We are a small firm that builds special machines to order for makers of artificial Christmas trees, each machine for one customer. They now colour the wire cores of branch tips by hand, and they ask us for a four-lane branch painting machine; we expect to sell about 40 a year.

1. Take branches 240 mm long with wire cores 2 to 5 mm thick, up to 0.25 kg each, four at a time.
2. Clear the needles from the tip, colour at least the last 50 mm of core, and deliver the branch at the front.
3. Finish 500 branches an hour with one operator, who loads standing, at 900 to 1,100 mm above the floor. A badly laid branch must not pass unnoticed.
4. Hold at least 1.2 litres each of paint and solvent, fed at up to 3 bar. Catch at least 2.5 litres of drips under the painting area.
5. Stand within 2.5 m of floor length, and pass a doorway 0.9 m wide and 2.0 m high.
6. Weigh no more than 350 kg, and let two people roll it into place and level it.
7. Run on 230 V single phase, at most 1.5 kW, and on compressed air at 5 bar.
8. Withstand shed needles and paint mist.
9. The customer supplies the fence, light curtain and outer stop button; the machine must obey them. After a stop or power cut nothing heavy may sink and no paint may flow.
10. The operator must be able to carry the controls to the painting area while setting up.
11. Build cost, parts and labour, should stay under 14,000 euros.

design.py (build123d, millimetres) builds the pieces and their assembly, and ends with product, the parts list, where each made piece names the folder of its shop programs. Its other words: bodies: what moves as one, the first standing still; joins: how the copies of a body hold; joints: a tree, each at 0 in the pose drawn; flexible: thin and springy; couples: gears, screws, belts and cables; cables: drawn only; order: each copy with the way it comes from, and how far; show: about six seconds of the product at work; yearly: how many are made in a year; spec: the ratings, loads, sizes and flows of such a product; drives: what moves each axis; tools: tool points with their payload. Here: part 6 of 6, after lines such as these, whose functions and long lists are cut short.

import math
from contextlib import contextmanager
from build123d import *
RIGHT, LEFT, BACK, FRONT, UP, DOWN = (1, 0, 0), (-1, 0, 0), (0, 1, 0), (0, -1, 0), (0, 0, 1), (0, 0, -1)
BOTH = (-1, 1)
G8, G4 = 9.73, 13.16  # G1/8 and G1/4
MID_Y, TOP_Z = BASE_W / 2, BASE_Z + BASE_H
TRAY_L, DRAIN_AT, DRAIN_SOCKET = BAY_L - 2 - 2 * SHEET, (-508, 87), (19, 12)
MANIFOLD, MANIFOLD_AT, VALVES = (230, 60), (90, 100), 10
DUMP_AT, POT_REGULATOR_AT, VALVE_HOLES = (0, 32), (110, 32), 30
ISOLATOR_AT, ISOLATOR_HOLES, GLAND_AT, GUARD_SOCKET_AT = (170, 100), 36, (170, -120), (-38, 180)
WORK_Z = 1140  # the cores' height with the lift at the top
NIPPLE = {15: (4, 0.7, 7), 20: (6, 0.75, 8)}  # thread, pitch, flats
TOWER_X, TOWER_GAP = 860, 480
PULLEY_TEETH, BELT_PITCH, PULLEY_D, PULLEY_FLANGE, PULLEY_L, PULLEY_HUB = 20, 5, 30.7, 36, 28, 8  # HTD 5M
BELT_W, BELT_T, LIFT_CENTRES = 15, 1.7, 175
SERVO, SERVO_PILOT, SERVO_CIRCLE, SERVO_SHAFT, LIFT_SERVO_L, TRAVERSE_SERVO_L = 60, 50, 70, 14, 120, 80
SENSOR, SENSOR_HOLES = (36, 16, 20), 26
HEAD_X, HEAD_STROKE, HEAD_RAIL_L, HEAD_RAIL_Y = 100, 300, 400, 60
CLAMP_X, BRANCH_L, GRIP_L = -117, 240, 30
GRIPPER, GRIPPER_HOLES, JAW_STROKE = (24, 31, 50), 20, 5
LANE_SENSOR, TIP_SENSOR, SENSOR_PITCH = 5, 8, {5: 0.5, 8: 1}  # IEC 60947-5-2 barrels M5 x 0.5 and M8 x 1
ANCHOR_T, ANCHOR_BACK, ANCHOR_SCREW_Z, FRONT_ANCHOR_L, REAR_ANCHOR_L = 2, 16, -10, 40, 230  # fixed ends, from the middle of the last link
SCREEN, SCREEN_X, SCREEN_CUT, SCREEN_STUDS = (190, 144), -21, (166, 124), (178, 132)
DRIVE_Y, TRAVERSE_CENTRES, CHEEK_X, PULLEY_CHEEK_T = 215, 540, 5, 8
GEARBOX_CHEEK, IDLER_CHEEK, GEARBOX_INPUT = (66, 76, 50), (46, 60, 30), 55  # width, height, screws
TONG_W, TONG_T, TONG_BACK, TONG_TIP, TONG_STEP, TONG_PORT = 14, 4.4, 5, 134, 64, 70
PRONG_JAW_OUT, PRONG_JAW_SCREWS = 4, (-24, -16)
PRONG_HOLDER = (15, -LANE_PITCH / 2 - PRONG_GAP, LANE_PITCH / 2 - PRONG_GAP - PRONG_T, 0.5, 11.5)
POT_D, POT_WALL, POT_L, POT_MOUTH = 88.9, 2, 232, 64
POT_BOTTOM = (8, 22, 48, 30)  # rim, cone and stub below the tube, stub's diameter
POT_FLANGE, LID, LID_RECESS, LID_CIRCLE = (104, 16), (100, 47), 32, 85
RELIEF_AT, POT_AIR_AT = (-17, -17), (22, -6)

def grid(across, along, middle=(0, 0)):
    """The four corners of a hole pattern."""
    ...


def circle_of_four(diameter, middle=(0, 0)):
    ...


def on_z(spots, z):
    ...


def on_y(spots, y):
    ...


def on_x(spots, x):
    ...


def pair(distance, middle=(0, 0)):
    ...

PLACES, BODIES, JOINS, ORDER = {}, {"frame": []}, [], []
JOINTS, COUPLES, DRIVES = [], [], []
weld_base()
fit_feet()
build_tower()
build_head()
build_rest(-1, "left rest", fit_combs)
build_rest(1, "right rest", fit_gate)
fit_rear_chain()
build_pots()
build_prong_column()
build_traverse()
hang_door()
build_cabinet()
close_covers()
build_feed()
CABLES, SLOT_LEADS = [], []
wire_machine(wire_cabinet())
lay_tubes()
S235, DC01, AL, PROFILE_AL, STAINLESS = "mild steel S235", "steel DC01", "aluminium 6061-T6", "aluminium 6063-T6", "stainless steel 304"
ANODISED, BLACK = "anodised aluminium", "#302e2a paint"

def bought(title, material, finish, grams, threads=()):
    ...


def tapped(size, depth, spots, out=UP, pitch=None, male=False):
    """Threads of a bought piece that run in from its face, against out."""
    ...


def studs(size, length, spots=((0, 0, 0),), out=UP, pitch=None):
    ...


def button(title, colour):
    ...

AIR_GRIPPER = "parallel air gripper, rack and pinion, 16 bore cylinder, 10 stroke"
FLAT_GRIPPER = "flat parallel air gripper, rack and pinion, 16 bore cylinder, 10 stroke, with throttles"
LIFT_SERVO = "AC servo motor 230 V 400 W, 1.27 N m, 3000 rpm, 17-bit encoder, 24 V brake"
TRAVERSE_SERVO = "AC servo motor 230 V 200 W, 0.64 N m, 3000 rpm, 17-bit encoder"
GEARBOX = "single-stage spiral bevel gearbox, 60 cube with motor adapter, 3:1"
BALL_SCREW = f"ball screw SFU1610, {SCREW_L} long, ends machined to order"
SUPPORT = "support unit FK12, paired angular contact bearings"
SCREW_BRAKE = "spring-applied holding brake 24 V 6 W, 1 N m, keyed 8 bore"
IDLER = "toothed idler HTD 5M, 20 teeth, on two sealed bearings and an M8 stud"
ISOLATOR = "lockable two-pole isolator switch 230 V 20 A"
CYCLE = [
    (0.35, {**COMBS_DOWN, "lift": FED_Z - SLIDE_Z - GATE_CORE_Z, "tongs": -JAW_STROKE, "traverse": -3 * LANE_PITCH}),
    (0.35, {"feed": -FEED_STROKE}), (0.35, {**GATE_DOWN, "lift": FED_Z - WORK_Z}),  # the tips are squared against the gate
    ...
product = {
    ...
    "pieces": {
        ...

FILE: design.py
        "Gripper": bought(AIR_GRIPPER, "aluminium", ANODISED, 100, tapped(4, 8, [(0, s * GRIPPER_HOLES / 2, 0) for s in BOTH], DOWN)),
        **{f"Gripper jaw {side}": bought(AIR_GRIPPER, "hardened steel", "ground steel", 8) for side in "AB"},
        "Prong gripper": bought(FLAT_GRIPPER, "aluminium", ANODISED, 290),
        **{f"Prong gripper jaw {side}": bought(FLAT_GRIPPER, "hardened steel", "ground steel", 26,
                                               tapped(3, 6, [(PRONG_JAW_OUT, y, sum(PRONG_HOLDER[3:]) / 2) for y in PRONG_JAW_SCREWS], RIGHT)) for side in "AB"},
        "Lift servo": bought(LIFT_SERVO, "aluminium", "#dcdcd8 paint", 1350), "Lift servo rotor": bought(LIFT_SERVO, "steel", "bright steel", 300),
        "Traverse servo": bought(TRAVERSE_SERVO, "aluminium", "black paint", 650), "Traverse servo rotor": bought(TRAVERSE_SERVO, "steel", "bright steel", 220),
        "Gearbox": bought(GEARBOX, "aluminium", BLACK, 1100, tapped(4, 10, on_z(circle_of_four(SERVO_CIRCLE), 0))
                          + tapped(4, 11, on_x(circle_of_four(SERVO_CIRCLE, (0, -SERVO / 2)), GEARBOX_INPUT), RIGHT)),
        "Gearbox input": bought(GEARBOX, "steel", "bright steel", 100), "Gearbox output": bought(GEARBOX, "steel", "bright steel", 270),
        "Ball screw": bought(BALL_SCREW, "bearing steel", "bright steel", 880, studs(12, 16, [(0, 0, 72)], pitch=1)),
        "Ball nut": bought(BALL_SCREW, "bearing steel", "grey steel", 241),
        "Screw support": bought(SUPPORT, "steel", "blackened steel", 220), "Support inner rings": bought(SUPPORT, "bearing steel", "ground steel", 50),
        "Screw brake": bought(SCREW_BRAKE, "steel", "blackened steel", 370), "Screw brake disc": bought(SCREW_BRAKE, "steel", "grey steel", 35),
        "Grease nipple": bought("grease nipple M4 for size 15 guide blocks", "brass", "brass", 2, studs(4, 4)),
        "Grease nipple M6": bought("grease nipple M6 x 0.75 for size 20 guide blocks", "brass", "brass", 3, studs(NIPPLE[20][0], 4, pitch=NIPPLE[20][1])),
        "Flush nipple": bought("flush funnel grease nipple M4, slotted", "brass", "brass", 0.4, studs(NIPPLE[15][0], 4)),
        **{f"Pulley {bore}": bought(f"keyed HTD 5M pulley, 20 teeth, {bore} bore", "aluminium", "aluminium", 36, tapped(4, 12 - bore / 2, [(12, 0, PULLEY_HUB / 2)], RIGHT))
           for bore in (12, SERVO_SHAFT)},
        "Idler": bought(IDLER, "aluminium", "aluminium", 35), "Idler stud": bought(IDLER, "steel", "bright steel", 40, studs(8, 10, [(0, 0, -2)])),
        **{name: {**bought(f"HTD {2 * centres + PULLEY_TEETH * BELT_PITCH}-5M-15 toothed belt", "rubber", "black rubber", round(centres / 7)), "flexible": True}
           for name, centres in (("Lift belt", LIFT_CENTRES), ("Traverse belt", TRAVERSE_CENTRES))},
        "Front cable chain": bought("closed energy chain 22 x 50, R50, with its moving end bracket", "PA6", "#ecebe2 plastic", 300),
        "Rear cable chain": bought("closed energy chain 22 x 50, R41, with its moving end bracket", "PA6", "#ecebe2 plastic", 270),
        **{f"{where} chain anchor": bought(f"fixed end bracket for a 22 x 50 energy chain, with {length} of strain relief channel", "PA6", "#ecebe2 plastic", grams)
           for where, length, grams in (("Front", FRONT_ANCHOR_L, 15), ("Rear", REAR_ANCHOR_L, 60))},
        "Proximity switch": bought("inductive proximity switch 24 V PNP, block, 5 mm range on all metals", "PBT", "black plastic", 30, tapped(4, 8, on_z(pair(SENSOR_HOLES), 0), DOWN)),
        "Lane sensor": bought("diffuse photoelectric sensor M5 x 0.5, 24 V PNP", "stainless steel", "stainless steel", 6,
                              studs(LANE_SENSOR, 22, out=DOWN, pitch=SENSOR_PITCH[LANE_SENSOR])),
        "Tip sensor": bought("flush full-metal inductive sensor M8 x 1, 3 mm range, 24 V PNP", "stainless steel", "stainless steel", 12,
                             studs(TIP_SENSOR, 22, out=DOWN, pitch=SENSOR_PITCH[TIP_SENSOR])),
        "Touch screen": bought("touch screen panel 190 x 144, 24 V 10 W", "ABS", "#e8e9e2 plastic", 560, studs(4, 8, on_y(grid(*SCREEN_STUDS), 0), FRONT)),
        "Emergency stop": button("emergency stop mushroom 22 mm, two NC contacts, 24 V", "#e01010"),
        "Reset button": button("yellow push button 22 mm, NO, 24 V", "#f0e400"),
        "Start button": button("green push button 22 mm, NO, 24 V", "#10d020"),
        "Stop button": button("red push button 22 mm, NC, 24 V", "#e01010"),
        "DIN rail": bought("top-hat rail EN 60715 35 x 7.5, 350 long", "steel", "zinc steel", 120),
        "Wire duct": bought("slotted wire duct 30 x 60, 350 long", "PVC", "grey plastic", 110),
        "Power supply": bought("DIN rail power supply 230 V to 24 V 5 A", "PC V0", "aluminium", 600),
        "PLC": bought("PLC 24 V, 32 inputs, 24 transistor outputs, two pulse axes", "PC V0", "dark grey plastic", 700),
        "Safety relay": bought("two-channel safety relay 24 V", "PC V0", "yellow plastic", 190),
        "Relay block": bought("block of four interface relays 24 V 6 A", "PC V0", "blue plastic", 180),
        "Breaker": bought("two-pole circuit breaker 230 V C10", "PC V0", "white plastic", 220),
        "Contactor": bought("contactor 230 V 12 A, 24 V coil", "PC V0", "grey plastic", 330),
        "Terminal row": bought("row of 30 DIN rail terminals 2.5 mm2", "PA6 V0", "grey plastic", 250),
        "Lift servo drive": bought("servo drive 230 V 400 W, 2.8 A, 8.5 A peak, with chopper", "PC V0", "black plastic", 900),
        "Traverse servo drive": bought("servo drive 230 V 200 W, 1.6 A, 5 A peak", "PC V0", "black plastic", 850),
        "Mains filter": bought("mains filter 230 V 10 A", "steel", "zinc steel", 250),
        "Braking resistor": bought("aluminium-clad braking resistor 100 ohm 60 W", "aluminium", ANODISED, 150),
        "Earth bar": bought("earth bar, ten ways", "brass", "brass", 140),
        "Fan": bought("cabinet fan 120 x 25, 24 V 3 W", "PBT", "black plastic", 160),
        "Fan filter": bought("louvred inlet with filter mat, 125 x 125", "ABS", "black plastic", 60),
        "Guard socket": bought("M12 panel socket, eight poles, 30 V 2 A", "brass", "nickel", 25, studs(16, 10, pitch=1.5)),
        "Isolator": bought(ISOLATOR, "PA6 V0", "grey plastic", 130, tapped(4, 8, on_z(pair(ISOLATOR_HOLES), 0))),
        "Isolator knob": bought(ISOLATOR, "PA6", "red plastic", 15),
        "Edge grommet": bought("oval membrane grommet 220 x 30, IP54", "rubber NBR", "black rubber", 35),
        "Tube grommet": bought("open panel grommet 12 x 8 for 1.5 sheet", "rubber", "white plastic", 1),
        "Lead grommet": bought("cord grip grommet 24 x 8 for 1.5 sheet", "rubber", "grey rubber", 3),
        "Hose grommet": bought("open panel grommet 40 x 32 for 5 plate", "rubber", "black rubber", 6),
        "Filter regulator": bought("air filter-regulator G1/4, 5 micron, 10 bar, with gauge", "aluminium", "white paint", 420,
                                   studs(36, 12, out=DOWN, pitch=1.5) + tapped(G4, 12, [(0, 31, -32)], BACK)),
        "Push-in fitting G4": bought("straight tube connector G1/4 to 8 mm", "brass", "nickel", 18, studs(G4, 6)),
        "Push-in fitting G8": bought("straight tube connector G1/8 to 6 mm", "stainless steel", "stainless steel", 10, studs(G8, 6)),
        "Valve manifold": bought("manifold of ten 5/2 solenoid valves 24 V 1 W, with exhaust throttles and two pilot check valves", "aluminium", ANODISED, 1500,
                                 tapped(4, 10, on_x(pair(MANIFOLD[0] - 20), 0), RIGHT)),
        "Dump valve": bought("3/2 soft-start and dump air valve 24 V 2 W with pressure switch", "aluminium", ANODISED, 300, tapped(4, 10, on_x(pair(VALVE_HOLES), 0), RIGHT)),
        "Pot regulator": bought("air regulator 0.5 to 3 bar with gauge", "aluminium", ANODISED, 220, tapped(4, 10, on_x(pair(VALVE_HOLES), 0), RIGHT)),
        "Paint valve": bought("paint and solvent block of two normally closed 2/2 valves, each 24 V 8 W, PTFE seals", "stainless steel", "stainless steel", 520),
        "Dosing valve": bought("normally closed 2/2 diaphragm dosing valve 24 V 3 W, 6 bar, two outlets", "PPS-GF40", "black plastic", 50),
        "Vent valve": bought("lockable 3/2 hand vent valve G1/8 with gauge and inlet check valve", "aluminium", ANODISED, 200),
        "Drain socket": bought("weld socket G1/4, 12 long", STAINLESS, "stainless steel", 14, tapped(G4, DRAIN_SOCKET[1], [(0, 0, DRAIN_SOCKET[1])])),
        "Drain cock": bought("wing drain cock G1/4", "brass", "nickel", 30, studs(G4, 9)),
        "Paint elbow": bought("miniature hose elbow M5 to 3 mm", "stainless steel", "stainless steel", 3, studs(5, 4)),
        "Level switch": bought("level probe switch G1/4, 24 V", "stainless steel", "stainless steel", 260, studs(G4, 12)),
        "Relief valve": bought("relief valve G1/4, set to 3.5 bar", "stainless steel", "stainless steel", 110, studs(G4, 10)),
    },
    # The work room and the hood's inner side are open: the machine runs only with the site's fence and light curtain plugged into the guard socket.
    "bodies": BODIES,
    "joins": JOINS,
    "joints": JOINTS,
    "couples": COUPLES,
    "drives": DRIVES,
    "tools": [{"on": "Head plate-1", "at": [TOWER_X + HEAD_X + CLAMP_X, MID_Y, WORK_Z], "payload_kg": 1},
              {"on": "Gripper-5", "at": tuple((PLACES["Gripper"][-1] * Pos(0, 0, TONG_TIP)).position), "payload_kg": 0.25}],
    # 230 V, 10 A: cord and gland, isolator, breaker, filter; then the power supply, and through both contactors in series the two servo drives; all in 1.5 mm2.
    #   Lift motor (2.8 A, 8.5 A peak) and its encoder: lift servo drive, by a 7 mm and a 5 mm cable up the rear tower plate.
    #   Braking resistor (4 A pulses from the 400 V bus): the lift servo drive's chopper, by two 2 mm leads; the drive watches its load.
    #   Traverse motor (1.6 A, 5 A peak) and its encoder: traverse servo drive, by the same two cables up the side panel.
    #   The cord's earth core goes to the earth bar; frame, door, rear panel, end panel, filter, power supply and both drives have leads of their own, the motors a core of their cables.
    # 24 V, 5 A from the power supply: PLC, two safety relays, relay block and fan (0.13 A).
    #   Motor brake (0.3 A, two cores of the motor cable) and screw brake (0.25 A, 3 mm lead): relay 1, which also drops when the drive loses the carriage's weight.
    #   Paint coil and solvent coil (0.33 A each): relays 2 and 3, a 3 mm lead each. Dosing valve (0.13 A): relay 4, a timed pulse a branch, by the ribbon.
    #   Without current all three valves are shut.
    #   Manifold (ten coils of 0.04 A): PLC outputs, 6 mm cable. Touch screen (0.4 A): the PLC's port, by the pendant's 8 mm lead.
    #   Three lift switches, two traverse switches, two level switches and the reed switches: PLC inputs, 3 mm and 4 mm leads.
    #   Four lane sensors and four tip sensors: PLC inputs, a 4 mm cable in each front chain.
    #   The light sensor over the tongs: a PLC input, by spare cores of the dosing valve's cable.
    #   Emergency stop (two channels), reset, start and stop: first safety relay, by the pendant's lead. It drops both contactors, both brakes, the liquid valves and the dump valve.
    #   Gate switch, light curtain and a stop button at the loading end (two channels): guard socket, 5 mm cable, second safety relay, in series with the first.
    # Air, 5 bar: filter-regulator, soft-start and dump valve, manifold, two tubes to each cylinder and gripper; each pot through the pot regulator and its own vent valve.
    # Liquid: pot, paint valve, ribbon, dosing valve on the carriage, two short hoses, the channels behind the pads.
    "cables": CABLES,
    "order": ORDER,
    "show": [{"move": move, "seconds": seconds} for seconds, move in CYCLE],
    "spec": {
        "grams": 300000,
        "volts": 230, "watts": 1500,
        "flows": [{"of": medium, "bar": 3, "in": tuple((pot * Pos(*POT_AIR_AT, POT_FLANGE[1] + LID[1])).position),
                   "out": tuple((pot * Pos(0, 0, -POT_L - POT_BOTTOM[2])).position), "bore": 4} for medium, pot in zip(("paint", "solvent"), PLACES["Pot flange"])],
    },
}
